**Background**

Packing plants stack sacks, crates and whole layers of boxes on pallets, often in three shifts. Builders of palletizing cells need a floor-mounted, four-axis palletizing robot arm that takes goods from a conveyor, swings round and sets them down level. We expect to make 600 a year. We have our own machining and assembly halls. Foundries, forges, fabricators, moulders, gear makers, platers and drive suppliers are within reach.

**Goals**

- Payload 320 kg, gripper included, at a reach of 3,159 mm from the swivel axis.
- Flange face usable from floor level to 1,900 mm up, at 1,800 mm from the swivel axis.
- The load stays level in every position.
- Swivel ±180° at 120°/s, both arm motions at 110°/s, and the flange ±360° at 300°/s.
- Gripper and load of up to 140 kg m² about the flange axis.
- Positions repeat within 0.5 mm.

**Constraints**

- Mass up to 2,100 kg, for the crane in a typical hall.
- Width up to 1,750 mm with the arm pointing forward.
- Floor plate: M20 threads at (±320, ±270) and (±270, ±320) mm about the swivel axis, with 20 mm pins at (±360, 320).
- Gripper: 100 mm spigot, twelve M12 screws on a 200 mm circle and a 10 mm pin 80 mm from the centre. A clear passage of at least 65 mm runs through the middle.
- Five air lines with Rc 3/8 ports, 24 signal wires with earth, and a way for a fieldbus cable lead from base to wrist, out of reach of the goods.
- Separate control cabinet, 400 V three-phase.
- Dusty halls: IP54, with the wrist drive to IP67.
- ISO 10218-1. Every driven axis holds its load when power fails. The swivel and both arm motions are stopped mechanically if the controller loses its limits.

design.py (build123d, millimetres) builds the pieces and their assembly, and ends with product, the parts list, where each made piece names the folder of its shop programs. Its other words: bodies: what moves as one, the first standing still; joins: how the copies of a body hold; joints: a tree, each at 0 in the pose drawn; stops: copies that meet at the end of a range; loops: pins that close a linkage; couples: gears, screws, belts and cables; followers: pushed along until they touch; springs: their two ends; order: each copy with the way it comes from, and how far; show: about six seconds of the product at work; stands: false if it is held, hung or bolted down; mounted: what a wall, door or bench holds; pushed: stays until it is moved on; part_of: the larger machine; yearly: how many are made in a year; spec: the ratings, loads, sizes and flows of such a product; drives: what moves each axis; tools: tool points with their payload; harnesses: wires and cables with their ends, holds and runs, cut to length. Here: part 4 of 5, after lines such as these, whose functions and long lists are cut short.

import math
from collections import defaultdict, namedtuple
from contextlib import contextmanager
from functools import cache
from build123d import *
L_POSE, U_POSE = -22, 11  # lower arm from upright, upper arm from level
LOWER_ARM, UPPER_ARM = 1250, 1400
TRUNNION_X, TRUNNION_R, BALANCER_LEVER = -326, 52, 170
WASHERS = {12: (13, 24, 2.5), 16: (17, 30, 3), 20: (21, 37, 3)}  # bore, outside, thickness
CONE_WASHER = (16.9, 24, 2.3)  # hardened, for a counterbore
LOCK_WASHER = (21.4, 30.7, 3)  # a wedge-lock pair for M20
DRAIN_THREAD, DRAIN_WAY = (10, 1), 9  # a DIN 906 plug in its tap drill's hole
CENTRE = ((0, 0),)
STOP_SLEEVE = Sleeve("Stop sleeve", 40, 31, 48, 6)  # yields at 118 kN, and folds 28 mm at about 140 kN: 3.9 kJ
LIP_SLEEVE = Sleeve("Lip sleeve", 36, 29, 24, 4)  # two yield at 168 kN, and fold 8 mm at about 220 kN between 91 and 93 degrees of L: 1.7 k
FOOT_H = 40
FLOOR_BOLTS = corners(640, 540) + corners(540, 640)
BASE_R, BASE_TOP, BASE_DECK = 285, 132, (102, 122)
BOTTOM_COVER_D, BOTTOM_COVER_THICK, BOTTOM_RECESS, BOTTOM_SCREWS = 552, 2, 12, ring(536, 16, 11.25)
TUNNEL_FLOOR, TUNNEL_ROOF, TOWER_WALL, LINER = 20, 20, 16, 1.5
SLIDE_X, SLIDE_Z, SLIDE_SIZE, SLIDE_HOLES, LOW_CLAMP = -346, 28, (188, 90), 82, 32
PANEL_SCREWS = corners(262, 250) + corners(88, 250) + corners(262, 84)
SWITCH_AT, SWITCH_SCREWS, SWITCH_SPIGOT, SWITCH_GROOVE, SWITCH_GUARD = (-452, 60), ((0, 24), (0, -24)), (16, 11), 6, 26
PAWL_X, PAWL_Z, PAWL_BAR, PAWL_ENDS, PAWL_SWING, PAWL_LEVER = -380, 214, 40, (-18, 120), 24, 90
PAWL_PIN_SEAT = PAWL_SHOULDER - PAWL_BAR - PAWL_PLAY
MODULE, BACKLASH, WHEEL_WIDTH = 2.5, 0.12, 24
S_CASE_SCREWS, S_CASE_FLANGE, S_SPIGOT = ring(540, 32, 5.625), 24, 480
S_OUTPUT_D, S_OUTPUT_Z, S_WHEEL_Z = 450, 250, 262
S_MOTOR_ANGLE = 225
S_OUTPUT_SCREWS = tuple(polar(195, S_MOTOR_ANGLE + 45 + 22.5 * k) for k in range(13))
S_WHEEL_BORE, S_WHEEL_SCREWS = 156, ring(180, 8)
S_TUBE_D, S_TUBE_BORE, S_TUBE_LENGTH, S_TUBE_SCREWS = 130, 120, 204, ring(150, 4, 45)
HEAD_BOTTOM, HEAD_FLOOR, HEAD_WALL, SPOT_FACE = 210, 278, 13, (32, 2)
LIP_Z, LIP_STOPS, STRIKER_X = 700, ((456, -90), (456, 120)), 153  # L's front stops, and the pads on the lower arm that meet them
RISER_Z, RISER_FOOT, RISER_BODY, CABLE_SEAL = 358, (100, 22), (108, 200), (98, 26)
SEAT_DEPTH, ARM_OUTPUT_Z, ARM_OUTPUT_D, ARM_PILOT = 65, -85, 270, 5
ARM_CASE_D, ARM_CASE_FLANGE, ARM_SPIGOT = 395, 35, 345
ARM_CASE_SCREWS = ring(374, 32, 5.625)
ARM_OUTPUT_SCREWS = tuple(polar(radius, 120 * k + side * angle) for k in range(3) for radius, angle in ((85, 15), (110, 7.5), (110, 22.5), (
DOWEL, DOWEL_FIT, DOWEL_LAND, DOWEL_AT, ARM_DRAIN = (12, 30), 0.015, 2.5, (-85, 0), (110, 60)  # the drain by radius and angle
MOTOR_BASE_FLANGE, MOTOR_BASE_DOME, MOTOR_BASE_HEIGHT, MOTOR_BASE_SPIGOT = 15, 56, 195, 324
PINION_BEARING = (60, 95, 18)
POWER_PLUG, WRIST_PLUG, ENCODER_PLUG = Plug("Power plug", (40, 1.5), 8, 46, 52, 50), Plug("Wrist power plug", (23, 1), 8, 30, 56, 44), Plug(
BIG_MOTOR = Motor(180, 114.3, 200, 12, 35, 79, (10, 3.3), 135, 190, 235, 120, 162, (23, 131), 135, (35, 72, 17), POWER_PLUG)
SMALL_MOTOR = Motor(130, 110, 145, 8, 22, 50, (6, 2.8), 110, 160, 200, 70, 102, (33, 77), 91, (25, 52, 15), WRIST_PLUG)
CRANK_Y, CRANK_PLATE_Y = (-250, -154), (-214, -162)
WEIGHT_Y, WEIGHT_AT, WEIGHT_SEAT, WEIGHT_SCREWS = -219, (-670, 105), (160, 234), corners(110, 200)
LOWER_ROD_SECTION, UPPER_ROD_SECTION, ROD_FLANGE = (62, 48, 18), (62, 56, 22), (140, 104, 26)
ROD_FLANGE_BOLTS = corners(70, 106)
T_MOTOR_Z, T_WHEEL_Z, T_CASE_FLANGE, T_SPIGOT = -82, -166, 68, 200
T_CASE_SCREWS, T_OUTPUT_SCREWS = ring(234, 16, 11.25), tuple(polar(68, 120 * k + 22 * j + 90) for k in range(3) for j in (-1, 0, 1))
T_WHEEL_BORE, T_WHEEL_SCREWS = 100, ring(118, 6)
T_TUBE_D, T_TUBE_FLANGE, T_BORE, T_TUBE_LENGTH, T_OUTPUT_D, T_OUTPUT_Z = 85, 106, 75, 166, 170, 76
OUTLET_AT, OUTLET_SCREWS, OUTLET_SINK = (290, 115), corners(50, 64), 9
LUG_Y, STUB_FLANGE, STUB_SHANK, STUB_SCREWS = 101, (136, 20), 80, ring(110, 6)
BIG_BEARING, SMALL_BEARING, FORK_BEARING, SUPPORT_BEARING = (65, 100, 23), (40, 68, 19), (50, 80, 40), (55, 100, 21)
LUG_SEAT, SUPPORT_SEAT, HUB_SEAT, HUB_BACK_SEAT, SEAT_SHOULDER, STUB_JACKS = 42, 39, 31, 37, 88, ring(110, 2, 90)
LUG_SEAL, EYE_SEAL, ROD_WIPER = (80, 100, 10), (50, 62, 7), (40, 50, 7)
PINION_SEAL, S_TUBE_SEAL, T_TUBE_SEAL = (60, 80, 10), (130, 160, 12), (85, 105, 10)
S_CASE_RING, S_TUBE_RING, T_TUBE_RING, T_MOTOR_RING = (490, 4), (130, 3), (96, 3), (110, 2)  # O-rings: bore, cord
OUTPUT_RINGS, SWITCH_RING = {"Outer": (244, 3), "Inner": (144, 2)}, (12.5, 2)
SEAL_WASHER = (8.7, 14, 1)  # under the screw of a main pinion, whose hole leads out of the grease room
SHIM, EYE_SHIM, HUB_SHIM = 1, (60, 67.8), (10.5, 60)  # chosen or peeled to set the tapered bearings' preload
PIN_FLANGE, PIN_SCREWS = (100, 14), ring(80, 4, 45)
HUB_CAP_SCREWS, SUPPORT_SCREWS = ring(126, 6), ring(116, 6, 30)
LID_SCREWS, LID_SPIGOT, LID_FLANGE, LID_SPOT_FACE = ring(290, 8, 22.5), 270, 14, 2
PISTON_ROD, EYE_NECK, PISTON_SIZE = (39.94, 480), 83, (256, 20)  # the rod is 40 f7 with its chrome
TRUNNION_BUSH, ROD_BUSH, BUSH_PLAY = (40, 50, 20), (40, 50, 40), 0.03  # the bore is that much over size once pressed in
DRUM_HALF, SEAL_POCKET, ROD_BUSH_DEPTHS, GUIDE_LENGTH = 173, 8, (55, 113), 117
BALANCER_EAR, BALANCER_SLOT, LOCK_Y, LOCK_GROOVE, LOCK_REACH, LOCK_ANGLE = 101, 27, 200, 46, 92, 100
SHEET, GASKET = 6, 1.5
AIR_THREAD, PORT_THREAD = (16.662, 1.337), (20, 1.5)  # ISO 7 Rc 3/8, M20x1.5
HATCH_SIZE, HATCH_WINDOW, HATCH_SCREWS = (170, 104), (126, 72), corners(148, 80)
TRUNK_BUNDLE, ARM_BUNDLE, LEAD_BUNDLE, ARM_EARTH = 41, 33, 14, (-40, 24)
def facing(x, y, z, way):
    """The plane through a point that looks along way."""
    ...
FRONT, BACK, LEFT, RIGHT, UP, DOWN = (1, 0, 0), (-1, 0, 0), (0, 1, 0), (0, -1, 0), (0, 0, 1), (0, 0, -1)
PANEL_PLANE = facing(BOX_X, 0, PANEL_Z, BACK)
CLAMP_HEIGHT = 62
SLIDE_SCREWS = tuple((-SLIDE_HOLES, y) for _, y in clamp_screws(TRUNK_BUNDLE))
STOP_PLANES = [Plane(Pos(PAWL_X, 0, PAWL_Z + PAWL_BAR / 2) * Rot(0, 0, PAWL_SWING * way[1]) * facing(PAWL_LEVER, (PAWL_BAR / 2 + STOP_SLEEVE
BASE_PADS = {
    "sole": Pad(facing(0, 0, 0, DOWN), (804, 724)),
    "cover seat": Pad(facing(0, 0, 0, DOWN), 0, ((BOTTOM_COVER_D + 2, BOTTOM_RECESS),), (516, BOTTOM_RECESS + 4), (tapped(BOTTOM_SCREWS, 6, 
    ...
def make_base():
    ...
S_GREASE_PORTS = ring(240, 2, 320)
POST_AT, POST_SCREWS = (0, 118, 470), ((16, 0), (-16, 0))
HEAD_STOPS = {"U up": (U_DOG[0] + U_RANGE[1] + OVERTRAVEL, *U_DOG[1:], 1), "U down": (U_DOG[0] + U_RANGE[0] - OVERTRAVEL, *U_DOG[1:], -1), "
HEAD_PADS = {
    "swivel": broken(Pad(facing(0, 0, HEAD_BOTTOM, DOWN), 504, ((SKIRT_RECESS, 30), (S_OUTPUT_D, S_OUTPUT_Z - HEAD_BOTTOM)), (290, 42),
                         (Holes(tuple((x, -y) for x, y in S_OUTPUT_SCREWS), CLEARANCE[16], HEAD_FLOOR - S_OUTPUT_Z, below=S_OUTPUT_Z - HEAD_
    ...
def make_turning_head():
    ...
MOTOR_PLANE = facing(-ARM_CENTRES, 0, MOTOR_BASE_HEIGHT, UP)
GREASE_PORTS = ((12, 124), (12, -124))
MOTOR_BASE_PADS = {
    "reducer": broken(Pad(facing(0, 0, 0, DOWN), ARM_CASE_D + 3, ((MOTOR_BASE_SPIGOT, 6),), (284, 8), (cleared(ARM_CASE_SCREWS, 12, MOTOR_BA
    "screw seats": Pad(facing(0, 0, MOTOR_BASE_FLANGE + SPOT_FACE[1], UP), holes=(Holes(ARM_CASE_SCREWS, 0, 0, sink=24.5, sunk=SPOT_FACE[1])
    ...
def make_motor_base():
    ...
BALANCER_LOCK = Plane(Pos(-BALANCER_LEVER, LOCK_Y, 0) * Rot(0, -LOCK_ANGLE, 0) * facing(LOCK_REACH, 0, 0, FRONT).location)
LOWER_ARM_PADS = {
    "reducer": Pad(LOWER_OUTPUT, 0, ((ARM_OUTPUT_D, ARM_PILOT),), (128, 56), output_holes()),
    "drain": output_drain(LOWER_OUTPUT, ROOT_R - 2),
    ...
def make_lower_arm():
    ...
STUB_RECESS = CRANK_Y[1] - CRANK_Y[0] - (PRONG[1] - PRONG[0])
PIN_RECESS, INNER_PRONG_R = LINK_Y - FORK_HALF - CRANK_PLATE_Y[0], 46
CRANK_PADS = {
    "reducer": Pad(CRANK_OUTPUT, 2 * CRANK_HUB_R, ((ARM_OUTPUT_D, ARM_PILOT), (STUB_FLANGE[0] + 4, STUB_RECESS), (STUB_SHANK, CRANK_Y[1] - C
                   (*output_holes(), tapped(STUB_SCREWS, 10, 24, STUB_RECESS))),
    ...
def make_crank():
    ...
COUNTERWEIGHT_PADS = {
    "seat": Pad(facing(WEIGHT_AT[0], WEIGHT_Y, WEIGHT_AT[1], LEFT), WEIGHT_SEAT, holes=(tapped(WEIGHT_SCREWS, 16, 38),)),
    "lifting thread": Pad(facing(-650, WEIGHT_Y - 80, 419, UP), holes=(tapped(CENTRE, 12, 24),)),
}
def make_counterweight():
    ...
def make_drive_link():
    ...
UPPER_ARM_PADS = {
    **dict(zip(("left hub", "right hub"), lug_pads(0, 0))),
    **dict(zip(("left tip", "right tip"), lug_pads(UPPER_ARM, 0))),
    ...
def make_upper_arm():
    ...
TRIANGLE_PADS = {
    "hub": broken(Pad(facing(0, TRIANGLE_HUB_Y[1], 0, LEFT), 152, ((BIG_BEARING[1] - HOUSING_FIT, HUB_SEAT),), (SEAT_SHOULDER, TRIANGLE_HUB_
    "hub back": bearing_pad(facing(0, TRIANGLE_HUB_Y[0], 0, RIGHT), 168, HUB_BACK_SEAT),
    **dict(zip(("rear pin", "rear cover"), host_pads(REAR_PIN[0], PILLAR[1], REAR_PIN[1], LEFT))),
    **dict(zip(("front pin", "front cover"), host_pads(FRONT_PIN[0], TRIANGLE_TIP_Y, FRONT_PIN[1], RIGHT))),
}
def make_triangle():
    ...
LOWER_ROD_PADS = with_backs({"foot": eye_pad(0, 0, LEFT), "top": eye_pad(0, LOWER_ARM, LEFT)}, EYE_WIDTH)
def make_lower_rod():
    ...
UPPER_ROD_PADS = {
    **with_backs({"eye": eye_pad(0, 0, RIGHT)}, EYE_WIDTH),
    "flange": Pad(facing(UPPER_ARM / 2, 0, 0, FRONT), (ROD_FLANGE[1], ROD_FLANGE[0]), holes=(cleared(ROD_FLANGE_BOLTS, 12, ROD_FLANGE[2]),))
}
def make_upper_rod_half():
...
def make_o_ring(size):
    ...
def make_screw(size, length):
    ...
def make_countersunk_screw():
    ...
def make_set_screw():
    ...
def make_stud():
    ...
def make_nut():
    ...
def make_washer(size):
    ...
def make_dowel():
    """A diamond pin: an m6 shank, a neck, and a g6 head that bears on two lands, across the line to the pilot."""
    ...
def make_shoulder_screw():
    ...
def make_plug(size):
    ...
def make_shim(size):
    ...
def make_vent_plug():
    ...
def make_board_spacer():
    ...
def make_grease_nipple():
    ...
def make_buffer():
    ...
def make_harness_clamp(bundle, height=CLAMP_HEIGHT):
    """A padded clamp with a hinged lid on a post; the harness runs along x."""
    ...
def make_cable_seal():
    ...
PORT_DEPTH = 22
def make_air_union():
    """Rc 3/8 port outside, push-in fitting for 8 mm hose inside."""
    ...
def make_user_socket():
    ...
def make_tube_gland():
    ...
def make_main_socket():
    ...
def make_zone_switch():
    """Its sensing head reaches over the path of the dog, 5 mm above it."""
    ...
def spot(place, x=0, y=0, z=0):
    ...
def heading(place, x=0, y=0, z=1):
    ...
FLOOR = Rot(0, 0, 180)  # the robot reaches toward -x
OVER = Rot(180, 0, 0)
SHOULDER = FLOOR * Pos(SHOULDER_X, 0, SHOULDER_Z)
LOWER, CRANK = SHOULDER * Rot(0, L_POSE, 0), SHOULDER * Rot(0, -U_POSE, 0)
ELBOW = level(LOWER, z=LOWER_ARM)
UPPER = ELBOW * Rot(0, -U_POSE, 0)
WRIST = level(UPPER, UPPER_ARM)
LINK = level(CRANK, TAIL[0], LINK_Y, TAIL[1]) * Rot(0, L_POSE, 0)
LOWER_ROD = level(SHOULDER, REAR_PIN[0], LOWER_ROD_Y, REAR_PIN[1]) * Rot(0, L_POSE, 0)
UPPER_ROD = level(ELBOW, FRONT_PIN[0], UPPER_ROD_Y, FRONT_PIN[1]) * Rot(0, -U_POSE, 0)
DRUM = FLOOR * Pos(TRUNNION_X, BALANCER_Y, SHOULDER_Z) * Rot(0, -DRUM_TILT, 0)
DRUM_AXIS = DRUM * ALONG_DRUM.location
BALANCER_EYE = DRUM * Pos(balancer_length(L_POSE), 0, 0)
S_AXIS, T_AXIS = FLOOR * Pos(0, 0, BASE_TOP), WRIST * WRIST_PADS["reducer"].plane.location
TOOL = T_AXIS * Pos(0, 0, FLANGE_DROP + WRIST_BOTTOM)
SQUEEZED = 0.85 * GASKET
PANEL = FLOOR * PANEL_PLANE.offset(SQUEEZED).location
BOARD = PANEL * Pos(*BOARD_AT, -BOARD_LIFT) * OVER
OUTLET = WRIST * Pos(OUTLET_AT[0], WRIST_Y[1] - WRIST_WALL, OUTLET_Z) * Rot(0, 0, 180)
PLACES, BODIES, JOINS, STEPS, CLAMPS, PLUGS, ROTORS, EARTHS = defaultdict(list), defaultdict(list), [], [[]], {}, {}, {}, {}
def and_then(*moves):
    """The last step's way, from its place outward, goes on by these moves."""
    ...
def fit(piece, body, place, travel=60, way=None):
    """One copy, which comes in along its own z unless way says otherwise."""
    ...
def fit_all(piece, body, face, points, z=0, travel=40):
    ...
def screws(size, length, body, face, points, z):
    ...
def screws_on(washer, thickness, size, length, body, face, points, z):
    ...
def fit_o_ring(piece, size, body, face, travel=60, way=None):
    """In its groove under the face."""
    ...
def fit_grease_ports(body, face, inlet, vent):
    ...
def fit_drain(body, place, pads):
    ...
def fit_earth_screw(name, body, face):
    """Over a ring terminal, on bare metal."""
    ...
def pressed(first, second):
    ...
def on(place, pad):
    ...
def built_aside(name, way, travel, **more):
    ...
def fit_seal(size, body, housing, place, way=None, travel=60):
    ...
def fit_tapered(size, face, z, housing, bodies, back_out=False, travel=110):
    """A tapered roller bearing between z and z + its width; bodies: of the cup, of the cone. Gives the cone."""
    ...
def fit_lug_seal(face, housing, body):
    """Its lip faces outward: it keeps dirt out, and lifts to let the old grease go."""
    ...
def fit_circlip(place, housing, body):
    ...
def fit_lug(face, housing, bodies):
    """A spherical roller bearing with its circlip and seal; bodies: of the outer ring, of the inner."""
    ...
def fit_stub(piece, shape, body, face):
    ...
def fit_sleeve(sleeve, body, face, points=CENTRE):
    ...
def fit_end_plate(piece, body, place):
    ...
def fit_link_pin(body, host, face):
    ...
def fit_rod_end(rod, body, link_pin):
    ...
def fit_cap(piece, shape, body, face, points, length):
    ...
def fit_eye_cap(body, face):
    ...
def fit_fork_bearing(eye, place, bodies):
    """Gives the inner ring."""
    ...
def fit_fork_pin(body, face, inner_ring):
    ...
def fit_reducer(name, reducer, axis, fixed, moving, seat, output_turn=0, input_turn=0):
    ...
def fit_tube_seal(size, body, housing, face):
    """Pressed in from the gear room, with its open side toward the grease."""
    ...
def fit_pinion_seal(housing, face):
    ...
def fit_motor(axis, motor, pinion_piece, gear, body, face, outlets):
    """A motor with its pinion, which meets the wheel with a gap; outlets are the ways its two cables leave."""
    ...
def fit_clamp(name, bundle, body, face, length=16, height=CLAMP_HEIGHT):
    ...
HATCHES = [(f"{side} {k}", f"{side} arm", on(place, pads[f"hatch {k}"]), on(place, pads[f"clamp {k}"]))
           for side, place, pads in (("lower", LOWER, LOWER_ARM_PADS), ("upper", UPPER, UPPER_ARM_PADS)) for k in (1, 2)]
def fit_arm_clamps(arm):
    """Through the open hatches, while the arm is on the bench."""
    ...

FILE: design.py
def build_swivel():
    fit("Base", "base", FLOOR)
    fit_earth_screw("base", "base", on(FLOOR, BASE_PADS["earth"]) * Rot(0, 0, 90))
    fit_drain("base", FLOOR, BASE_PADS)
    for plane in STOP_PLANES:
        fit_sleeve(STOP_SLEEVE, "base", FLOOR * plane.location)
    deck = FLOOR * Pos(0, 0, BASE_DECK[1])
    fit_o_ring("S tube O-ring", S_TUBE_RING, "base", deck)
    fit("S cable tube", "base", deck)
    screws(6, 16, "base", deck, S_TUBE_SCREWS, 6)
    fit_o_ring("S case O-ring", S_CASE_RING, "base", S_AXIS * OVER, 220, list(UP))
    fit_reducer("S", S_REDUCER, "S", "base", "head", S_AXIS, input_turn=S_MOTOR_ANGLE)
    screws(12, 45, "base", S_AXIS, S_CASE_SCREWS, S_CASE_FLANGE)
    pivot = FLOOR * Pos(PAWL_X, 0, PAWL_Z)
    fit("Stop pawl", "pawl", pivot, 150)
    fit("Shoulder screw", "base", pivot * Pos(0, 0, -PAWL_PIN_SEAT), 180)
    wheel = FLOOR * Pos(0, 0, S_WHEEL_Z) * Rot(0, 0, S_MOTOR_ANGLE)
    fit("S centre gear", "S input", wheel, 90)
    screws(8, 40, "S input", wheel, S_WHEEL_SCREWS, WHEEL_WIDTH)
    fit_o_ring("S O-ring", S_REDUCER.o_ring, "head", FLOOR * Pos(0, 0, S_OUTPUT_Z), 100)
    with built_aside("head", list(UP), 160):
        head = fit("Turning head", "head", FLOOR)
        fit_tube_seal(S_TUBE_SEAL, "head", head, on(FLOOR, HEAD_PADS["tube seal"]))
        for name in HEAD_STOPS:
            fit_sleeve(STOP_SLEEVE, "head", on(FLOOR, HEAD_PADS[name]))
        pillar_pin = fit_link_pin("head", head, on(FLOOR, HEAD_PADS["pillar"]))
    screws_on("Washer M16", WASHERS[16][2], 16, 55, "head", FLOOR, S_OUTPUT_SCREWS, HEAD_FLOOR - SPOT_FACE[1])
    fit_grease_ports("head", on(FLOOR, HEAD_PADS["grease"]), *S_GREASE_PORTS)
    pressed(fit("Cable riser", "head", on(FLOOR, HEAD_PADS["riser"]), 400), head)
    face = on(FLOOR, HEAD_PADS["S motor"])
    fit_pinion_seal(head, face)
    fit_motor("S", BIG_MOTOR, "S pinion", S_PINION, "head", face, [heading(face, -1, 0, -1), heading(face, -1, 0, 0)])
    bracket = FLOOR * Pos(0, CLAMP_HEIGHT, POST_AT[2])
    with built_aside("head clamp", list(UP), 400):
        fit("Clamp bracket", "head", bracket)
        fit_clamp("head", TRUNK_BUNDLE, "head", bracket * Plane((0, 0, HEAD_CLAMP_Z), x_dir=UP, z_dir=RIGHT).location, 12)
    screws(6, 16, "head", on(FLOOR, HEAD_PADS["post"]), POST_SCREWS, SHEET)
    fit_sleeve(LIP_SLEEVE, "head", on(FLOOR, HEAD_PADS["lip"]), LIP_STOPS)
    for name in ("L wall", "U wall"):
        fit_clamp(name, LEAD_BUNDLE, "head", on(FLOOR, HEAD_PADS[name]))
        and_then(Vector(*heading(FLOOR, 1, 0, 0)) * 40, Vector(*heading(on(FLOOR, HEAD_PADS[name]))) * 100, (0, 0, 700))
    return pillar_pin


def build_shoulder():
    # slung in from the front, leaning forward, so that the dogs pass between the stops
    with built_aside("lower arm and crank", heading(FLOOR, 1, 0, 0.6), 600, turn={"at": spot(SHOULDER), "axis": heading(FLOOR, 0, 1, 0), "angle": 50}):
        arm = fit("Lower arm", "lower arm", LOWER)
        support = on(LOWER, LOWER_ARM_PADS["support"])
        rings = support * Pos(0, 0, -SUPPORT_SEAT)
        pressed(fit("Support bearing outer ring", "lower arm", rings), arm)
        fit_circlip(rings * Pos(0, 0, SUPPORT_BEARING[2]), arm, "lower arm")
        fit_lug_seal(support, arm, "lower arm")
        cover = on(LOWER, LOWER_ARM_PADS["support cover"])
        fit("Support cover", "lower arm", cover, 30)
        and_then(Vector(*heading(LOWER, z=-1)) * 300)
        screws(6, 16, "lower arm", cover, SUPPORT_SCREWS, SHEET)
        fit("Grease nipple", "lower arm", cover * Pos(0, 0, SHEET), 20)
        fit_drain("lower arm", LOWER, LOWER_ARM_PADS)
        fit_arm_clamps("lower arm")
        for k in (1, 2):
            fit("Buffer", "lower arm", on(LOWER, LOWER_ARM_PADS[f"buffer {k}"]), 20)
        hub, seat = on(CRANK, CRANK_PADS["reducer"]), on(CRANK, COUNTERWEIGHT_PADS["seat"])
        fit("Crank", "crank", CRANK, 200, heading(hub))
        fit_drain("crank", CRANK, CRANK_PADS)
        stub = hub * Pos(0, 0, -STUB_RECESS)
        with built_aside("support stub", heading(stub), 140):
            pressed(fit("Support stub", "crank", stub), fit("Support bearing inner ring", "crank", rings, 30, heading(stub, z=-1)))
        screws(10, 30, "crank", stub, STUB_SCREWS, STUB_FLANGE[1] - 10)
        fit("Vent plug", "crank", on(stub, SUPPORT_STUB.pads["grease"]), 30)
        fit("Counterweight", "crank", CRANK, 100, heading(hub))
        screws(16, 90, "crank", seat, WEIGHT_SCREWS, CRANK_PLATE_Y[1] - WEIGHT_Y)
    for axis, body, turn, motor_turn in (("L", "lower arm", L_POSE, 0), ("U", "crank", U_POSE, 180)):
        seat, shaft = on(FLOOR, HEAD_PADS[f"{axis} cheek"]) * Pos(0, 0, -SEAT_DEPTH), f"{axis} input"
        output = seat * Rot(0, 0, turn) * Pos(0, 0, ARM_OUTPUT_Z)
        pressed(fit("Dowel", body, output * Pos(*DOWEL_AT, -DOWEL[1] / 2)), f"{body.capitalize()}-1")
        for name, size in OUTPUT_RINGS.items():
            fit_o_ring(f"{name} output O-ring", size, body, output * OVER, 200, heading(seat))
        fit_reducer("Arm", ARM_REDUCER, axis, "head", body, seat, output_turn=turn)
        screws_on("Cone washer", CONE_WASHER[2], 16, 130, body, seat * Rot(0, 0, turn), ARM_OUTPUT_SCREWS, ARM_CASE_FLANGE - ARM_SINK)
        fit("Input wheel", shaft, seat * Pos(0, 0, ARM_HUB))
        fit("Shaft washer", shaft, seat * Pos(0, 0, ARM_HUB + WHEEL_WIDTH))
        screws(8, 20, shaft, seat, CENTRE, ARM_HUB + WHEEL_WIDTH + 4)
        base = seat * Pos(0, 0, ARM_CASE_FLANGE)
        fit_o_ring("Arm O-ring", ARM_REDUCER.o_ring, "head", base)
        housing = fit("Motor base", "head", base)
        screws_on("Washer M12", WASHERS[12][2], 12, 80, "head", base, ARM_CASE_SCREWS, MOTOR_BASE_FLANGE)
        fit_grease_ports("head", on(base, MOTOR_BASE_PADS["grease"]), *GREASE_PORTS)
        fit_clamp(f"{axis} lead", LEAD_BUNDLE, "head", on(base, MOTOR_BASE_PADS[f"{axis} clamp"]))
        face = base * MOTOR_PLANE.location
        fit_pinion_seal(housing, face)
        fit_motor(axis, BIG_MOTOR, "Arm pinion", ARM_PINION, "head", face * Rot(0, 0, motor_turn), [heading(face, z=-1)] * 2)


def build_elbow():
    with built_aside("upper arm", heading(LOWER), 300):
        arm = fit("Upper arm", "upper arm", UPPER)
        for end, fork in (("hub", "lower arm"), ("tip", "wrist")):
            for side in ("left", "right"):
                fit_lug(on(UPPER, UPPER_ARM_PADS[f"{side} {end}"]), arm, ("upper arm", fork))
        fit_arm_clamps("upper arm")
    left = fit_stub("Elbow shaft", ELBOW_SHAFT, "lower arm", on(LOWER, LOWER_ARM_PADS["left prong"]))
    fit_stub("Pivot stub", PIVOT_STUB, "lower arm", on(LOWER, LOWER_ARM_PADS["right prong"]))
    with built_aside("drive link", heading(LINK, -1, 0, 0), 200):
        link = fit("Drive link", "drive link", LINK)
        foot = fit_fork_bearing(link, LINK, ("drive link", "crank"))
        top = fit_fork_bearing(link, LINK * Pos(0, 0, LOWER_ARM), ("drive link", "upper arm"))
    fit_fork_pin("crank", on(CRANK, CRANK_PADS["outer prong"]) * Pos(0, 0, -PIN_RECESS), foot)
    fit_fork_pin("upper arm", on(UPPER, UPPER_ARM_PADS["left tail"]), top)
    with built_aside("triangle", heading(left), 160):
        triangle = fit("Triangle", "triangle", ELBOW)
        pins = [fit_link_pin("triangle", triangle, on(ELBOW, TRIANGLE_PADS[name])) for name in ("rear pin", "front pin")]
        back = on(ELBOW, TRIANGLE_PADS["hub back"])
        fit_tapered(BIG_BEARING, back, -HUB_BACK_SEAT, triangle, ("triangle", "lower arm"))
        fit_lug_seal(back, triangle, "triangle")
    fit_tapered(BIG_BEARING, on(ELBOW, TRIANGLE_PADS["hub"]), -HUB_SEAT, triangle, ("triangle", "lower arm"))
    fit("Hub shim", "lower arm", left * Pos(0, 0, HUB_STACK - SHIM), 30)
    fit_end_plate("Pin cover", "lower arm", left * Pos(0, 0, HUB_STACK))
    fit_cap("Hub cap", HUB_CAP, "triangle", on(ELBOW, TRIANGLE_PADS["hub"]), HUB_CAP_SCREWS, 20)
    return pins


def build_balancer():
    rearward = heading(DRUM_AXIS, z=-1)
    with built_aside("balancer", heading(FLOOR, -1, 0, 1), 450):
        drum = fit("Balancer drum", "drum", DRUM)
        nose = on(DRUM, DRUM_PADS["nose"])
        for depth in reversed(ROD_BUSH_DEPTHS):
            pressed(fit("Rod bush", "drum", nose * Pos(0, 0, -depth), depth + 10), drum)
        pressed(fit("Rod wiper", "drum", nose * Pos(0, 0, -1) * OVER, 20, heading(nose)), drum)
        fit("Grease nipple", "drum", on(DRUM, DRUM_PADS["grease"]), 20)
        for face in (on(DRUM, DRUM_PADS[side]) for side in ("left", "right")):
            pressed(fit("Bush", "drum", face * Pos(0, 0, -SEAL_POCKET - TRUNNION_BUSH[2])), drum)
            fit_seal(EYE_SEAL, "drum", drum, face * Pos(0, 0, EYE_SEAL[2] - SEAL_POCKET) * OVER, heading(face))
        fit("Outer spring", "drum", DRUM_AXIS * Pos(0, 0, PISTON_X), 480, rearward)
        fit("Inner spring", "drum", DRUM_AXIS * Pos(0, 0, PISTON_X + SPRING_STEP), 480, rearward)
        piston = DRUM_AXIS * Pos(0, 0, PISTON_X)
        with built_aside("piston", rearward, 580):
            fit("Piston", "piston", piston)
            fit("Piston rod", "piston", piston * Pos(0, 0, ROD_SEAT))
            screws_on("Lock washer", LOCK_WASHER[2], 20, 60, "piston", piston * OVER, CENTRE, PISTON_SIZE[1])
        # a draw bolt in the rod's end thread, on a bridge over the nose, holds the springs until the lid is shut
        lid = on(DRUM, DRUM_PADS["lid"])
        fit("Balancer lid", "drum", lid)
        screws(8, 30, "drum", lid, LID_SCREWS, LID_FLANGE - LID_SPOT_FACE)
        # with a spanner on the rod's flats, screw and eye are drawn to 350 N m: 90 kN of preload against 16.5 kN of pull
        rod_end = piston * Pos(0, 0, ROD_SEAT + PISTON_ROD[1])
        fit("Stud", "piston", rod_end * Pos(0, 0, LOCK_WASHER[2] + 26))
        fit("Lock washer", "piston", rod_end)
        with built_aside("balancer eye", heading(DRUM_AXIS), 40):
            fit_fork_bearing(fit("Balancer eye", "piston", BALANCER_EYE), BALANCER_EYE, ("piston", "lower arm"))
    for side in ("left", "right"):
        face = on(FLOOR, HEAD_PADS[f"{side} trunnion"])
        with built_aside(f"{side} trunnion", heading(face), 62):
            fit("Trunnion", "head", face)
            fit("Grease nipple", "head", on(face, TRUNNION.pads["grease"]), 20)
        screws(8, 20, "head", face, PIN_SCREWS, PIN_FLANGE[1] - 8)
    and_then(Vector(*heading(face)) * 7.5, (0, 0, 1500))
    leaning = FLOOR * Rot(0, L_POSE, 0)
    fit("Balancer pin", "lower arm", LOWER * facing(-BALANCER_LEVER, BALANCER_EAR, 0, RIGHT).location, 170)
    and_then(spot(leaning, 170, 0, -70), spot(leaning, 600))  # through the root's window, while the jack screw holds the eye in line
    fit("Set screw", "lower arm", LOWER * BALANCER_LOCK.offset(LOCK_GROOVE / 2 + 30 - LOCK_REACH).location, 300)
    fit("Lid plug", "drum", on(lid, LID_PADS["jack"]), 20)


def build_wrist():
    with built_aside("wrist", heading(WRIST, 1, 0, 0), 200):
        housing = fit("Wrist housing", "wrist", WRIST)
        horn_pin = fit_link_pin("wrist", housing, on(WRIST, WRIST_PADS["horn"]))
        fit_tube_seal(T_TUBE_SEAL, "wrist", housing, on(WRIST, WRIST_PADS["tube seal"]))
        fit_grease_ports("wrist", on(WRIST, WRIST_PADS["grease"]), *T_GREASE_PORTS)
        with built_aside("T reducer", heading(T_AXIS), 80):
            fit_reducer("T", T_REDUCER, "T", "wrist", "flange", T_AXIS, input_turn=90)
            wheel = T_AXIS * Rot(0, 0, 90) * Pos(0, 0, T_HUB) * OVER
            fit("T centre gear", "T input", wheel)
            screws(6, 35, "T input", wheel, T_WHEEL_SCREWS, WHEEL_WIDTH)
            fit_o_ring("T O-ring", T_REDUCER.o_ring, "wrist", T_AXIS * OVER, 80)
        screws(8, 70, "wrist", T_AXIS, T_CASE_SCREWS, T_CASE_FLANGE - 12)
        fit_drain("wrist", T_AXIS, T_REDUCER.case.pads)
        fit_o_ring("T tube O-ring", T_TUBE_RING, "flange", T_AXIS * Pos(0, 0, T_OUTPUT_Z))
        fit("T cable tube", "flange", T_AXIS * Pos(0, 0, T_OUTPUT_Z), 180)
        fit("Tool flange", "flange", TOOL)
        screws(10, 35, "flange", TOOL, T_OUTPUT_SCREWS, -11)
        fit_o_ring("T motor O-ring", T_MOTOR_RING, "wrist", on(WRIST, WRIST_PADS["motor"]))
        fit_motor("T", SMALL_MOTOR, "T pinion", T_PINION, "wrist", on(WRIST, WRIST_PADS["motor"]), [heading(WRIST, -1, 0, -1.6), DOWN])
        fit_clamp("wrist", ARM_BUNDLE, "wrist", on(WRIST, WRIST_PADS["clamp"]))
        with built_aside("wrist panel", heading(WRIST, -1, 0, 1), 250):
            fit("Wrist panel", "wrist", OUTLET)
            fit_all("Air union", "wrist", OUTLET, WRIST_AIR_PORTS, SHEET)
            fit("User socket", "wrist", OUTLET * Pos(*WRIST_USER_PORT, SHEET))
            fit("Tube gland", "wrist", OUTLET * Pos(*WRIST_BUS_PORT, SHEET))
        screws(6, 25, "wrist", on(WRIST, WRIST_PADS["outlet"]), OUTLET_SCREWS, -OUTLET_SINK)
    for side in ("left", "right"):
        fit_stub("Pivot stub", PIVOT_STUB, "wrist", on(WRIST, WRIST_PADS[f"{side} ear"]))
    return horn_pin


def build_levelling(pillar_pin, rear_pin, front_pin, horn_pin):
    rod = fit("Lower rod", "lower rod", LOWER_ROD, 70, heading(pillar_pin[2]))
    for name, pin in (("foot", pillar_pin), ("top", rear_pin)):
        fit_rod_end(rod, "lower rod", pin)
        fit_eye_cap("lower rod", on(LOWER_ROD, LOWER_ROD_PADS[name]))
    for place, pin in ((UPPER_ROD, front_pin), (UPPER_ROD * Pos(UPPER_ARM, 0, 0) * Rot(0, 0, 180), horn_pin)):
        fit_rod_end(fit("Upper rod half", "upper rod", place, 70, heading(pin[2])), "upper rod", pin)
        fit_eye_cap("upper rod", on(place, UPPER_ROD_PADS["eye"]))
    joint = on(UPPER_ROD, UPPER_ROD_PADS["flange"])
    screws_on("Washer M12", WASHERS[12][2], 12, 70, "upper rod", joint, ROD_FLANGE_BOLTS, ROD_FLANGE[2])
    for piece, z in (("Washer M12", ROD_FLANGE[2]), ("Nut", ROD_FLANGE[2] + WASHERS[12][2])):
        fit_all(piece, "upper rod", joint * OVER, ROD_FLANGE_BOLTS, z)

def build_connections():
    slide = on(FLOOR, BASE_PADS["slide"])
    with built_aside("clamp slide", heading(PANEL), 78):
        fit("Clamp slide", "base", slide)
        fit_clamp("base", TRUNK_BUNDLE, "base", slide * Pos(SLIDE_HOLES, 0, SHEET), 12, LOW_CLAMP)
    and_then((0, 0, 30), Vector(*heading(PANEL)) * 260)
    screws(6, 16, "base", slide, SLIDE_SCREWS, SHEET)
    and_then((0, 0, 40), Vector(*heading(PANEL)) * 180)
    switch = on(FLOOR, BASE_PADS["switch"])
    with built_aside("zone switch", heading(switch), 30):
        fit("Zone switch", "base", switch)
        fit("Switch O-ring", "base", switch * Pos(0, 0, -SWITCH_GROOVE) * OVER, 10)
    screws(6, 16, "base", switch, SWITCH_SCREWS, 6)
    fit("Panel gasket", "base", FLOOR * PANEL_PLANE.offset((SQUEEZED - GASKET) / 2).location)
    with built_aside("base panel", heading(PANEL), 60):
        fit("Base panel", "base", PANEL)
        fit_all("Air union", "base", PANEL, BASE_AIR_PORTS, SHEET)
        fit("User socket", "base", PANEL * Pos(*BASE_USER_PORT, SHEET))
        fit("Tube gland", "base", PANEL * Pos(*BASE_BUS_PORT, SHEET))
        fit_earth_screw("panel", "base", PANEL * Pos(*EARTH_AT) * OVER)
        fit("Main socket", "base", PANEL * Pos(*MAIN_SOCKET_AT, SHEET))
        screws(4, 10, "base", PANEL * Pos(*MAIN_SOCKET_AT), MAIN_SOCKET_SCREWS, SHEET + 5)
        fit_all("Board spacer", "base", BOARD, BOARD_SCREWS, -BOARD_LIFT)
        fit("Encoder board", "base", BOARD)
        screws(3, 16, "base", BOARD, BOARD_SCREWS, BOARD_THICK)
    screws(6, 16, "base", PANEL, PANEL_SCREWS, SHEET)


def close_arms():
    """Once the harness lies in its clamps."""
    seal = FLOOR * Pos(0, 0, RISER_Z + RISER_BODY[1] - CABLE_SEAL[1])
    CLAMPS["seal"] = (pressed(fit("Cable seal", "head", seal, 30), "Cable riser-1"), seal * Pos(0, 0, CABLE_SEAL[1] / 2) * Rot(0, -90, 0))
    for _, body, face, _ in HATCHES:
        fit("Cover gasket", body, face * Pos(0, 0, (SQUEEZED - GASKET) / 2), 20)
        fit("Access cover", body, face * Pos(0, 0, SQUEEZED), 20)
        screws(6, 16, body, face, HATCH_SCREWS, SQUEEZED + SHEET)


def close_base():
    """On the assembly stand, once the harness is in; the floor bolts follow in the cell."""
    seat = on(FLOOR, BASE_PADS["cover seat"]) * Pos(0, 0, -BOTTOM_RECESS)
    fit("Bottom gasket", "base", seat * Pos(0, 0, (SQUEEZED - GASKET) / 2))
    fit("Glide liner", "base", seat * Pos(0, 0, SQUEEZED))
    fit("Bottom cover", "base", seat * Pos(0, 0, SQUEEZED + LINER))
    screws(6, 16, "base", seat, BOTTOM_SCREWS, SQUEEZED + LINER + BOTTOM_COVER_THICK)
    for side in (1, -1):
        for piece, z in (("Washer", FOOT_H), ("Floor bolt", FOOT_H + 3)):
            fit_all(piece, "base", FLOOR, [(x, y) for x, y in FLOOR_BOLTS if side * y > 0], z, 80)
            and_then(Vector(*heading(FLOOR, 0, side, 0)) * 800)


def build_robot():
    pillar_pin = build_swivel()
    build_shoulder()
    build_balancer()
    triangle_pins = build_elbow()
    build_levelling(pillar_pin, *triangle_pins, build_wrist())
    build_connections()
    close_arms()
    close_base()


build_robot()


# The cabinet holds the four servo drives, the four brake outputs, the contactors and the two-channel stop circuit, which
# takes the power off the drives and lets the brakes close. Its breaker and the drives guard the motors against overload.
# One cable from it ends at the main socket, a frame with six modules and an earth bar.
#   400 V 3~   drives S, L, U: 16 A each (42 A peak), 4 mm2, modules S, L, U (50 A) and M40 plugs (70 A); drive T: 8.4 A (20 A peak), 1.5 mm2, module T and an M23 plug (30 A)
#   24 V       brake outputs, 1.1 A each, a pair to each motor, module B
#   24 V 0.3 A cabinet supply, pins 1 and 2 of the screened module E, to J1 of the encoder board, and from J6 to the zone switch
#   zone       pin E3, an input of the controller: on from S = 160 to 180 degrees, where the controller checks its count of S
#   5 V 0.6 A  converter on the encoder board, J2 to J5, to the four encoders; their twisted data pairs return by J1 to pins E5 to E12
#   screens    of the encoder cables from the plugs' shells over pin 5 of J2 to J5 and J1 to pin E4
#   PE         the frame's leading contact and its earth bar, to each motor, the panel, the base, the lower arm and the upper arm
# The user's 24 wires and earth, five air hoses and a fieldbus tube run from the base panel to the wrist panel.
# A free loop, which glides in its braid on an acetal liner, shares the twist of S with the straight stretch in tube and riser.
# The motors' wires lie in it as loose fine-stranded cores, which bear its bend and twist; all signals run in screened cables.
def end(copy, by, place, out, **more):
    return {"on": copy, "by": by, "at": spot(place), "out": out, **more}


def panel_ends(side, panel, number, air, user, bus):
    """The inner ends of a panel's unions, socket and gland."""
    behind, out = lambda point: panel * Pos(*point, SHEET - PORT_DEPTH), heading(panel, z=-1)
    return {f"{side} user": end(f"User socket-{number}", "mould", behind(user), out), f"{side} bus": end(f"Tube gland-{number}", "fitting", behind(bus), out),
            **{f"{side} air {k}": end(f"Air union-{k + len(air) * (number - 1)}", "fitting", behind(point), out) for k, point in enumerate(air, 1)}}


def motor_wires(k, axis):
    size, amps = (1.5, 8.4) if axis == "T" else (4, 16)
    power = [(f"{axis}_{phase}", f"{axis}{pin}", f"{size} mm2 {colour} flex 600 V", amps) for pin, (phase, colour) in enumerate(zip("UVW", ("brown", "black", "grey")), 1)]
    earth = [("PE", f"PE{k + 1}", f"{size} mm2 green-yellow flex 600 V", 0)]
    brake = [(f"{axis}_BRAKE{sign}", f"B{2 * k + j}", f"0.5 mm2 {colour} flex 600 V", 1.1) for j, (sign, colour) in enumerate((("+", "white"), ("-", "blue")), 1)]
    return [[net, f"main.{start}", f"{axis} power.{pin}", wire, load] for pin, (net, start, wire, load) in enumerate(power + earth + brake, 1)]


def encoder_cable(k, axis):
    cores = (("+5V", "red", 0.15), ("GND", "black", 0.15), (f"{axis}_DATA+", "blue", 0.02), (f"{axis}_DATA-", "white", 0.02), ("SCREEN", "screen", 0))
    return {"kind": "4x0.25 screened twisted-pair torsion robot cable", "d": 5.8, "from": f"J{k + 2}", "to": f"{axis} encoder",
            "cores": [[net, str(pin), str(pin), colour, load] for pin, (net, colour, load) in enumerate(cores, 1)]}


MAIN_BACK, INWARD = PANEL * Pos(*MAIN_SOCKET_AT, SHEET - 16), heading(PANEL, z=-1)
SERVICES = {"user": ("13x0.25 screened torsion robot cable", 8.4, 2), "bus": ("PU hose 14x12", 14, 1), **{f"air {k}": ("PU hose 8x6", 8, 1) for k in range(1, 6)}}  # kind, diameter, count
ENDS = {
    "main": end("Main socket-1", "screw", MAIN_BACK, INWARD, pins={name: spot(MAIN_BACK, *pin) for name, pin in {**MODULE_PINS, **EARTH_BAR}.items()}, amps=50, mm2=4),
    **{f"{name} earth": end(screw, "ring M5", face, heading(face, 1, 0, 0), row=heading(face)) for name, (screw, face) in EARTHS.items()},
    **{f"J{k}": {"board": "Encoder board-1", "ref": f"J{k}"} for k in range(1, 6)},  # no two have the same number of poles
    **{f"{axis} {'encoder' if plug is ENCODER_PLUG else 'power'}": {"on": owner, "drawn": copy, "by": f"M{plug.thread[0]} {plug.poles}", "at": at, "out": out} for (axis, plug), (owner, copy, at, out) in PLUGS.items()},
    **panel_ends("wrist", OUTLET, 1, WRIST_AIR_PORTS, WRIST_USER_PORT, WRIST_BUS_PORT),
    **panel_ends("base", PANEL, 2, BASE_AIR_PORTS, BASE_USER_PORT, BASE_BUS_PORT),
}
HOLDS = {
    **{name: {"by": clamp, "at": spot(place), "along": heading(place, 1, 0, 0)} for name, (clamp, place) in CLAMPS.items()},
    "encoders": {"at": spot(FLOOR, -455, -38, 146), "along": heading(FLOOR, 1, 0, -1)},
    "services": {"at": spot(FLOOR, -380, 30, 80), "along": heading(FLOOR, 1, -0.35, -0.15)},
}
S_LOOP = ((-195, 15, 64), (-140, 100, 58), (-95, 192, 55), (5, 222, 48), (100, 170, 38), (115, 62, 38), (55, -18, 80), (-5, -34, 165), (-18, -12, 265))
RUNS = [
    ["main", 230, spot(FLOOR, -490, -75, 160), "J1"],
    ["main", 135, spot(FLOOR, -505, -50, 130), "panel earth"],
    ["main", 205, spot(FLOOR, -470, -90, 160), "base earth"],
    ["lower 1", 165, "lower arm earth"],
    ["upper 1", 165, "upper arm earth"],
    {"via": ["main", 325, "base"], "cover": "ties"},
    *([f"J{k}", length, "encoders"] for k, length in enumerate((105, 100, 95, 105), 2)),
    {"via": ["encoders", 228, "base"], "cover": "ties"},
    *([f"base {name}", length, "services"] for name, length in zip(SERVICES, (180, 180, 160, 165, 175, 160, 170))),
    {"via": ["services", 124, "base"], "cover": "ties"},
    {"via": ["base", 1220, *(spot(FLOOR, *point) for point in S_LOOP), "seal", 59, "head"], "cover": "braid"},
    {"via": ["head", 475, spot(FLOOR, 30, -40, 700), spot(FLOOR, 70, -130, 600), "S power"], "cover": "sleeve"},
    ["head", 305, spot(FLOOR, 5, -60, 700), "S encoder"],
    {"via": ["head", 340, spot(FLOOR, -5, 70, 680), spot(FLOOR, 10, 150, 605), "L wall", 445, spot(FLOOR, 185, 240, 585), spot(FLOOR, 200, 350, 625), "L lead"], "cover": "sleeve"},
    {"via": ["head", 340, spot(FLOOR, 15, -80, 682), spot(FLOOR, 35, -165, 610), "U wall", 445, spot(FLOOR, 185, -275, 585), spot(FLOOR, 200, -385, 625), "U lead"], "cover": "sleeve"},
    *({"via": [f"{axis} lead", 142, f"{axis} power"], "cover": "sleeve"} for axis in "LU"),
    *([f"{axis} lead", 222, f"{axis} encoder"] for axis in "LU"),
    {"via": ["head", 815, spot(FLOOR, 50, -20, 740), spot(SHOULDER), "lower 1", 392, "lower 2", 1045, spot(LOWER, 30, 0, 1150), spot(UPPER, 120, 0, 30), "upper 1",
             500, "upper 2", 630, spot(UPPER, 1300, 0, 10), "wrist"], "cover": "sleeve"},
    {"via": ["wrist", 155, "T power"], "cover": "sleeve"},
    ["wrist", 265, spot(WRIST, 250, -15, -25), "T encoder"],
    *(["wrist", length, f"wrist {name}"] for name, length in zip(SERVICES, (250, 290, 310, 280, 250, 225, 210))),
]
SIGNALS = ("+24V", "GND", "ZONE", "SCREEN", *(f"{axis}_DATA{sign}" for axis in ROTORS for sign in "+-"))
SIGNAL_COLOURS = ("red", "black", "orange", "screen") + ("blue", "white") * 4
HARNESSES = [
    {"name": "Internal harness", "after": "Panel gasket-1", "ends": ENDS, "holds": HOLDS, "runs": RUNS,
     "wires": [["PE", "main.PE9", "panel earth.1", "4 mm2 green-yellow"], ["PE", "main.PE10", "base earth.1", "4 mm2 green-yellow"],
               ["PE", "main.PE11", "lower arm earth.1", "2.5 mm2 green-yellow flex"], ["PE", "main.PE12", "upper arm earth.1", "2.5 mm2 green-yellow flex"],
               *(wire for k, axis in enumerate(ROTORS) for wire in motor_wires(k, axis))],
     "cables": [*(encoder_cable(k, axis) for k, axis in enumerate(ROTORS)),
                {"kind": "12x0.14 screened twisted-pair cable", "d": 6.5, "from": "main", "to": "J1",
                 "cores": [[net, f"E{pin}", str(pin), colour, 0.3 if pin < 3 else 0.02] for pin, (net, colour) in enumerate(zip(SIGNALS, SIGNAL_COLOURS), 1)]},
                *({"kind": kind, "d": diameter, "from": f"base {name}", "to": f"wrist {name}"} for name, (kind, diameter, count) in SERVICES.items() for _ in range(count))]},
    {"name": "Zone switch lead", "after": "Panel gasket-1", "ends": {"switch": end("Zone switch-1", "lead", on(FLOOR, BASE_PADS["switch"]) * Pos(0, 0, -SWITCH_SPIGOT[1]), list(DOWN)), "J6": {"board": "Encoder board-1", "ref": "J6"}},
     "runs": [["switch", 165, "J6"]],
     "cables": [{"kind": "3x0.25 cable", "d": 4.2, "from": "switch", "to": "J6", "cores": [["+24V", "1", "1", "brown", 0.05], ["GND", "2", "2", "blue", 0.05], ["ZONE", "3", "3", "black", 0.02]]}]},
]


if __name__ == "__main__":
    assembly = Compound(children=[
        *[place * make_base() for place in PLACES["Base"]],  # Base
        *[place * make_harness_clamp(TRUNK_BUNDLE) for place in PLACES["Trunk clamp"]],  # Trunk clamp
        *[place * make_screw(6, 16) for place in PLACES["Screw M6x16"]],  # Screw M6x16
        *[place * make_plug(DRAIN_THREAD[0]) for place in PLACES["Drain plug"]],  # Drain plug
        *[place * make_stop_pawl() for place in PLACES["Stop pawl"]],  # Stop pawl
        *[place * make_shoulder_screw() for place in PLACES["Shoulder screw"]],  # Shoulder screw
        *[place * make_o_ring(S_TUBE_RING) for place in PLACES["S tube O-ring"]],  # S tube O-ring
        *[place * make_s_cable_tube() for place in PLACES["S cable tube"]],  # S cable tube
        *[place * make_o_ring(S_CASE_RING) for place in PLACES["S case O-ring"]],  # S case O-ring
        *[place * make_s_reducer_case() for place in PLACES["S reducer case"]],  # S reducer case
        *[place * make_s_reducer_carrier() for place in PLACES["S reducer carrier"]],  # S reducer carrier
        *[place * make_s_reducer_input() for place in PLACES["S reducer input"]],  # S reducer input
        *[place * make_lip_seal(S_REDUCER.seal) for place in PLACES["S reducer seal"]],  # S reducer seal
        *[place * make_ball_bearing(S_REDUCER.bearing) for place in PLACES["S main bearing"]],  # S main bearing
        *[place * make_screw(12, 45) for place in PLACES["Screw M12x45"]],  # Screw M12x45
        *[place * make_s_centre_gear() for place in PLACES["S centre gear"]],  # S centre gear
        *[place * make_screw(8, 40) for place in PLACES["Screw M8x40"]],  # Screw M8x40
        *[place * make_o_ring(S_REDUCER.o_ring) for place in PLACES["S O-ring"]],  # S O-ring
        *[place * make_turning_head() for place in PLACES["Turning head"]],  # Turning head
        *[place * make_lip_seal(S_TUBE_SEAL) for place in PLACES["Seal 130x160x12"]],  # Seal 130x160x12
        *[place * make_link_pin() for place in PLACES["Link pin"]],  # Link pin
        *[place * make_pin_cover() for place in PLACES["Pin cover"]],  # Pin cover
        *[place * make_countersunk_screw() for place in PLACES["Countersunk screw"]],  # Countersunk screw
        *[place * make_washer(WASHERS[16]) for place in PLACES["Washer M16"]],  # Washer M16
        *[place * make_screw(16, 55) for place in PLACES["Screw M16x55"]],  # Screw M16x55
        *[place * make_grease_nipple() for place in PLACES["Grease nipple"]],  # Grease nipple
        *[place * make_vent_plug() for place in PLACES["Vent plug"]],  # Vent plug
        *[place * make_inner_ring(PINION_BEARING) for place in PLACES["Pinion bearing inner ring"]],  # Pinion bearing inner ring
        *[place * make_outer_ring(PINION_BEARING) for place in PLACES["Pinion bearing outer ring"]],  # Pinion bearing outer ring
        *[place * make_lip_seal(PINION_SEAL) for place in PLACES["Seal 60x80x10"]],  # Seal 60x80x10
        *[place * make_motor_frame(BIG_MOTOR) for place in PLACES["Main motor frame"]],  # Main motor frame
        *[place * make_motor_stator(BIG_MOTOR) for place in PLACES["Main motor stator"]],  # Main motor stator
        *[place * make_motor_brake(BIG_MOTOR) for place in PLACES["Main motor brake"]],  # Main motor brake
        *[place * make_motor_encoder(BIG_MOTOR) for place in PLACES["Main motor encoder"]],  # Main motor encoder
        *[place * make_motor_rotor(BIG_MOTOR) for place in PLACES["Main motor rotor"]],  # Main motor rotor
        *[place * make_ball_bearing(BIG_MOTOR.bearing) for place in PLACES["Main motor bearing"]],  # Main motor bearing
        *[place * make_s_pinion() for place in PLACES["S pinion"]],  # S pinion
        *[place * make_washer(SEAL_WASHER) for place in PLACES["Seal washer M8"]],  # Seal washer M8
        *[place * make_screw(8, 120) for place in PLACES["Screw M8x120"]],  # Screw M8x120
        *[place * make_screw(12, 40) for place in PLACES["Screw M12x40"]],  # Screw M12x40
        *[place * make_angled_plug(POWER_PLUG) for place in PLACES["Power plug"]],  # Power plug
        *[place * make_angled_plug(WRIST_PLUG) for place in PLACES["Wrist power plug"]],  # Wrist power plug
        *[place * make_angled_plug(ENCODER_PLUG) for place in PLACES["Encoder plug"]],  # Encoder plug
        *[place * make_clamp_bracket() for place in PLACES["Clamp bracket"]],  # Clamp bracket
        *[place * make_screw(6, 12) for place in PLACES["Screw M6x12"]],  # Screw M6x12
        *[place * make_buffer() for place in PLACES["Buffer"]],  # Buffer
        *[place * make_lower_arm() for place in PLACES["Lower arm"]],  # Lower arm
        *[place * make_bearing_cup(BIG_BEARING) for place in PLACES["Bearing 32013 cup"]],  # Bearing 32013 cup
        *[place * make_bearing_cone(BIG_BEARING) for place in PLACES["Bearing 32013 cone"]],  # Bearing 32013 cone
        *[place * make_stub_shim() for place in PLACES["Stub shim"]],  # Stub shim
        *[place * make_support_outer_ring() for place in PLACES["Support bearing outer ring"]],  # Support bearing outer ring
        *[place * make_support_inner_ring() for place in PLACES["Support bearing inner ring"]],  # Support bearing inner ring
        *[place * make_lip_seal(LUG_SEAL) for place in PLACES["Seal 80x100x10"]],  # Seal 80x100x10
        *[place * make_crank() for place in PLACES["Crank"]],  # Crank
        *[place * make_support_stub() for place in PLACES["Support stub"]],  # Support stub
        *[place * make_pivot_stub() for place in PLACES["Pivot stub"]],  # Pivot stub
        *[place * make_screw(10, 30) for place in PLACES["Screw M10x30"]],  # Screw M10x30
        *[place * make_counterweight() for place in PLACES["Counterweight"]],  # Counterweight
        *[place * make_screw(16, 90) for place in PLACES["Screw M16x90"]],  # Screw M16x90
        *[place * make_arm_reducer_case() for place in PLACES["Arm reducer case"]],  # Arm reducer case
        *[place * make_arm_reducer_carrier() for place in PLACES["Arm reducer carrier"]],  # Arm reducer carrier
        *[place * make_arm_reducer_input() for place in PLACES["Arm reducer input"]],  # Arm reducer input
        *[place * make_lip_seal(ARM_REDUCER.seal) for place in PLACES["Arm reducer seal"]],  # Arm reducer seal
        *[place * make_ball_bearing(ARM_REDUCER.bearing) for place in PLACES["Arm main bearing"]],  # Arm main bearing
        *[place * make_dowel() for place in PLACES["Dowel"]],  # Dowel
        *[place * make_o_ring(OUTPUT_RINGS["Outer"]) for place in PLACES["Outer output O-ring"]],  # Outer output O-ring
        *[place * make_o_ring(OUTPUT_RINGS["Inner"]) for place in PLACES["Inner output O-ring"]],  # Inner output O-ring
        *[place * make_washer(CONE_WASHER) for place in PLACES["Cone washer"]],  # Cone washer
        *[place * make_screw(16, 130) for place in PLACES["Screw M16x130"]],  # Screw M16x130
        *[place * make_input_wheel() for place in PLACES["Input wheel"]],  # Input wheel
        *[place * make_shaft_washer() for place in PLACES["Shaft washer"]],  # Shaft washer
        *[place * make_screw(8, 20) for place in PLACES["Screw M8x20"]],  # Screw M8x20
        *[place * make_o_ring(ARM_REDUCER.o_ring) for place in PLACES["Arm O-ring"]],  # Arm O-ring
        *[place * make_motor_base() for place in PLACES["Motor base"]],  # Motor base
        *[place * make_washer(WASHERS[12]) for place in PLACES["Washer M12"]],  # Washer M12
        *[place * make_screw(12, 80) for place in PLACES["Screw M12x80"]],  # Screw M12x80
        *[place * make_harness_clamp(LEAD_BUNDLE) for place in PLACES["Lead clamp"]],  # Lead clamp
        *[place * make_arm_pinion() for place in PLACES["Arm pinion"]],  # Arm pinion
        *[place * make_balancer_drum() for place in PLACES["Balancer drum"]],  # Balancer drum
        *[place * make_bush(TRUNNION_BUSH) for place in PLACES["Bush"]],  # Bush
        *[place * make_bush(ROD_BUSH) for place in PLACES["Rod bush"]],  # Rod bush
        *[place * make_lip_seal(ROD_WIPER) for place in PLACES["Rod wiper"]],  # Rod wiper
        *[place * make_outer_spring() for place in PLACES["Outer spring"]],  # Outer spring
        *[place * make_inner_spring() for place in PLACES["Inner spring"]],  # Inner spring
        *[place * make_piston() for place in PLACES["Piston"]],  # Piston
        *[place * make_piston_rod() for place in PLACES["Piston rod"]],  # Piston rod
        *[place * make_screw(20, 60) for place in PLACES["Screw M20x60"]],  # Screw M20x60
        *[place * make_balancer_lid() for place in PLACES["Balancer lid"]],  # Balancer lid
        *[place * make_plug(PORT_THREAD[0]) for place in PLACES["Lid plug"]],  # Lid plug
        *[place * make_screw(8, 30) for place in PLACES["Screw M8x30"]],  # Screw M8x30
        *[place * make_stud() for place in PLACES["Stud"]],  # Stud
        *[place * make_balancer_eye() for place in PLACES["Balancer eye"]],  # Balancer eye
        *[place * make_outer_ring(FORK_BEARING) for place in PLACES["Fork bearing outer ring"]],  # Fork bearing outer ring
        *[place * make_inner_ring(FORK_BEARING) for place in PLACES["Fork bearing inner ring"]],  # Fork bearing inner ring
        *[place * make_trunnion() for place in PLACES["Trunnion"]],  # Trunnion
        *[place * make_balancer_pin() for place in PLACES["Balancer pin"]],  # Balancer pin
        *[place * make_set_screw() for place in PLACES["Set screw"]],  # Set screw
        *[place * make_upper_arm() for place in PLACES["Upper arm"]],  # Upper arm
        *[place * make_elbow_shaft() for place in PLACES["Elbow shaft"]],  # Elbow shaft
        *[place * make_cover_gasket() for place in PLACES["Cover gasket"]],  # Cover gasket
        *[place * make_access_cover() for place in PLACES["Access cover"]],  # Access cover
        *[place * make_harness_clamp(ARM_BUNDLE) for place in PLACES["Arm clamp"]],  # Arm clamp
        *[place * make_drive_link() for place in PLACES["Drive link"]],  # Drive link
        *[place * make_fork_pin() for place in PLACES["Fork pin"]],  # Fork pin
        *[place * make_fork_sleeve() for place in PLACES["Fork sleeve"]],  # Fork sleeve
        *[place * make_end_plate() for place in PLACES["End plate"]],  # End plate
        *[place * make_triangle() for place in PLACES["Triangle"]],  # Triangle
        *[place * make_shim(HUB_SHIM) for place in PLACES["Hub shim"]],  # Hub shim
        *[place * make_hub_cap() for place in PLACES["Hub cap"]],  # Hub cap
        *[place * make_screw(6, 20) for place in PLACES["Screw M6x20"]],  # Screw M6x20
        *[place * make_wrist_housing() for place in PLACES["Wrist housing"]],  # Wrist housing
        *[place * make_lip_seal(T_TUBE_SEAL) for place in PLACES["Seal 85x105x10"]],  # Seal 85x105x10
        *[place * make_t_reducer_case() for place in PLACES["T reducer case"]],  # T reducer case
        *[place * make_t_reducer_carrier() for place in PLACES["T reducer carrier"]],  # T reducer carrier
        *[place * make_t_reducer_input() for place in PLACES["T reducer input"]],  # T reducer input
        *[place * make_lip_seal(T_REDUCER.seal) for place in PLACES["T reducer seal"]],  # T reducer seal
        *[place * make_ball_bearing(T_REDUCER.bearing) for place in PLACES["T main bearing"]],  # T main bearing
        *[place * make_t_centre_gear() for place in PLACES["T centre gear"]],  # T centre gear
        *[place * make_screw(6, 35) for place in PLACES["Screw M6x35"]],  # Screw M6x35
        *[place * make_o_ring(T_REDUCER.o_ring) for place in PLACES["T O-ring"]],  # T O-ring
        *[place * make_screw(8, 70) for place in PLACES["Screw M8x70"]],  # Screw M8x70
        *[place * make_o_ring(T_TUBE_RING) for place in PLACES["T tube O-ring"]],  # T tube O-ring
        *[place * make_t_cable_tube() for place in PLACES["T cable tube"]],  # T cable tube
        *[place * make_tool_flange() for place in PLACES["Tool flange"]],  # Tool flange
        *[place * make_screw(10, 35) for place in PLACES["Screw M10x35"]],  # Screw M10x35
        *[place * make_o_ring(T_MOTOR_RING) for place in PLACES["T motor O-ring"]],  # T motor O-ring
        *[place * make_motor_frame(SMALL_MOTOR) for place in PLACES["Wrist motor frame"]],  # Wrist motor frame
        *[place * make_motor_stator(SMALL_MOTOR) for place in PLACES["Wrist motor stator"]],  # Wrist motor stator
        *[place * make_motor_brake(SMALL_MOTOR) for place in PLACES["Wrist motor brake"]],  # Wrist motor brake
        *[place * make_motor_encoder(SMALL_MOTOR) for place in PLACES["Wrist motor encoder"]],  # Wrist motor encoder
        *[place * make_motor_rotor(SMALL_MOTOR) for place in PLACES["Wrist motor rotor"]],  # Wrist motor rotor
        *[place * make_ball_bearing(SMALL_MOTOR.bearing) for place in PLACES["Wrist motor bearing"]],  # Wrist motor bearing
        *[place * make_t_pinion() for place in PLACES["T pinion"]],  # T pinion
        *[place * make_screw(6, 45) for place in PLACES["Screw M6x45"]],  # Screw M6x45
        *[place * make_wrist_panel() for place in PLACES["Wrist panel"]],  # Wrist panel
        *[place * make_air_union() for place in PLACES["Air union"]],  # Air union
        *[place * make_user_socket() for place in PLACES["User socket"]],  # User socket
        *[place * make_tube_gland() for place in PLACES["Tube gland"]],  # Tube gland
        *[place * make_screw(6, 25) for place in PLACES["Screw M6x25"]],  # Screw M6x25
        *[place * make_lower_rod() for place in PLACES["Lower rod"]],  # Lower rod
        *[place * make_lip_seal(EYE_SEAL) for place in PLACES["Seal 50x62x7"]],  # Seal 50x62x7
        *[place * make_bearing_cup(SMALL_BEARING) for place in PLACES["Bearing 32008 cup"]],  # Bearing 32008 cup
        *[place * make_bearing_cone(SMALL_BEARING) for place in PLACES["Bearing 32008 cone"]],  # Bearing 32008 cone
        *[place * make_bearing_plate() for place in PLACES["Bearing plate"]],  # Bearing plate
        *[place * make_shim(EYE_SHIM) for place in PLACES["Eye cap shim"]],  # Eye cap shim
        *[place * make_eye_cap() for place in PLACES["Eye cap"]],  # Eye cap
        *[place * make_upper_rod_half() for place in PLACES["Upper rod half"]],  # Upper rod half
        *[place * make_screw(12, 70) for place in PLACES["Screw M12x70"]],  # Screw M12x70
        *[place * make_nut() for place in PLACES["Nut"]],  # Nut
        *[place * make_zone_switch() for place in PLACES["Zone switch"]],  # Zone switch
        *[place * make_o_ring(SWITCH_RING) for place in PLACES["Switch O-ring"]],  # Switch O-ring
        *[place * make_panel_gasket() for place in PLACES["Panel gasket"]],  # Panel gasket
        *[place * make_base_panel() for place in PLACES["Base panel"]],  # Base panel
        *[place * make_screw(5, 8) for place in PLACES["Screw M5x8"]],  # Screw M5x8
        *[place * make_main_socket() for place in PLACES["Main socket"]],  # Main socket
        *[place * make_screw(4, 10) for place in PLACES["Screw M4x10"]],  # Screw M4x10
        *[place * make_board_spacer() for place in PLACES["Board spacer"]],  # Board spacer
        *[place * make_encoder_board() for place in PLACES["Encoder board"]],  # Encoder board
        *[place * make_screw(3, 16) for place in PLACES["Screw M3x16"]],  # Screw M3x16
        *[place * make_cable_seal() for place in PLACES["Cable seal"]],  # Cable seal
        *[place * make_stop_sleeve() for place in PLACES["Stop sleeve"]],  # Stop sleeve
        *[place * make_lip_sleeve() for place in PLACES["Lip sleeve"]],  # Lip sleeve
        *[place * make_cable_riser() for place in PLACES["Cable riser"]],  # Cable riser
        *[place * make_support_cover() for place in PLACES["Support cover"]],  # Support cover
        *[place * make_pivot_outer_ring() for place in PLACES["Pivot bearing outer ring"]],  # Pivot bearing outer ring
        *[place * make_pivot_inner_ring() for place in PLACES["Pivot bearing inner ring"]],  # Pivot bearing inner ring
        *[place * make_circlip() for place in PLACES["Circlip"]],  # Circlip
        *[place * make_washer(LOCK_WASHER) for place in PLACES["Lock washer"]],  # Lock washer
        *[place * make_clamp_slide() for place in PLACES["Clamp slide"]],  # Clamp slide
        *[place * make_harness_clamp(TRUNK_BUNDLE, LOW_CLAMP) for place in PLACES["Low trunk clamp"]],  # Low trunk clamp
        *[place * make_glide_liner() for place in PLACES["Glide liner"]],  # Glide liner
        *[place * make_bottom_gasket() for place in PLACES["Bottom gasket"]],  # Bottom gasket
        *[place * make_bottom_cover() for place in PLACES["Bottom cover"]],  # Bottom cover
        *[place * make_washer(WASHERS[20]) for place in PLACES["Washer"]],  # Washer
        *[place * make_screw(20, FOOT_H + 3) for place in PLACES["Floor bolt"]],  # Floor bolt
    ])

# ================================================================ product
BLUE, BLACK = "#1f5fd0 paint", "black paint"
GREY_IRON, DUCTILE, ALUMINIUM = "cast iron", "ductile iron", "aluminium A356"  # the aluminium is heat treated to T6
ALLOY, C45, GEAR_STEEL, SHEET_STEEL = "alloy steel 42CrMo4", "steel C45", "case-hardening steel 16MnCr5", "mild steel S235"
ACETAL = "acetal (POM)"
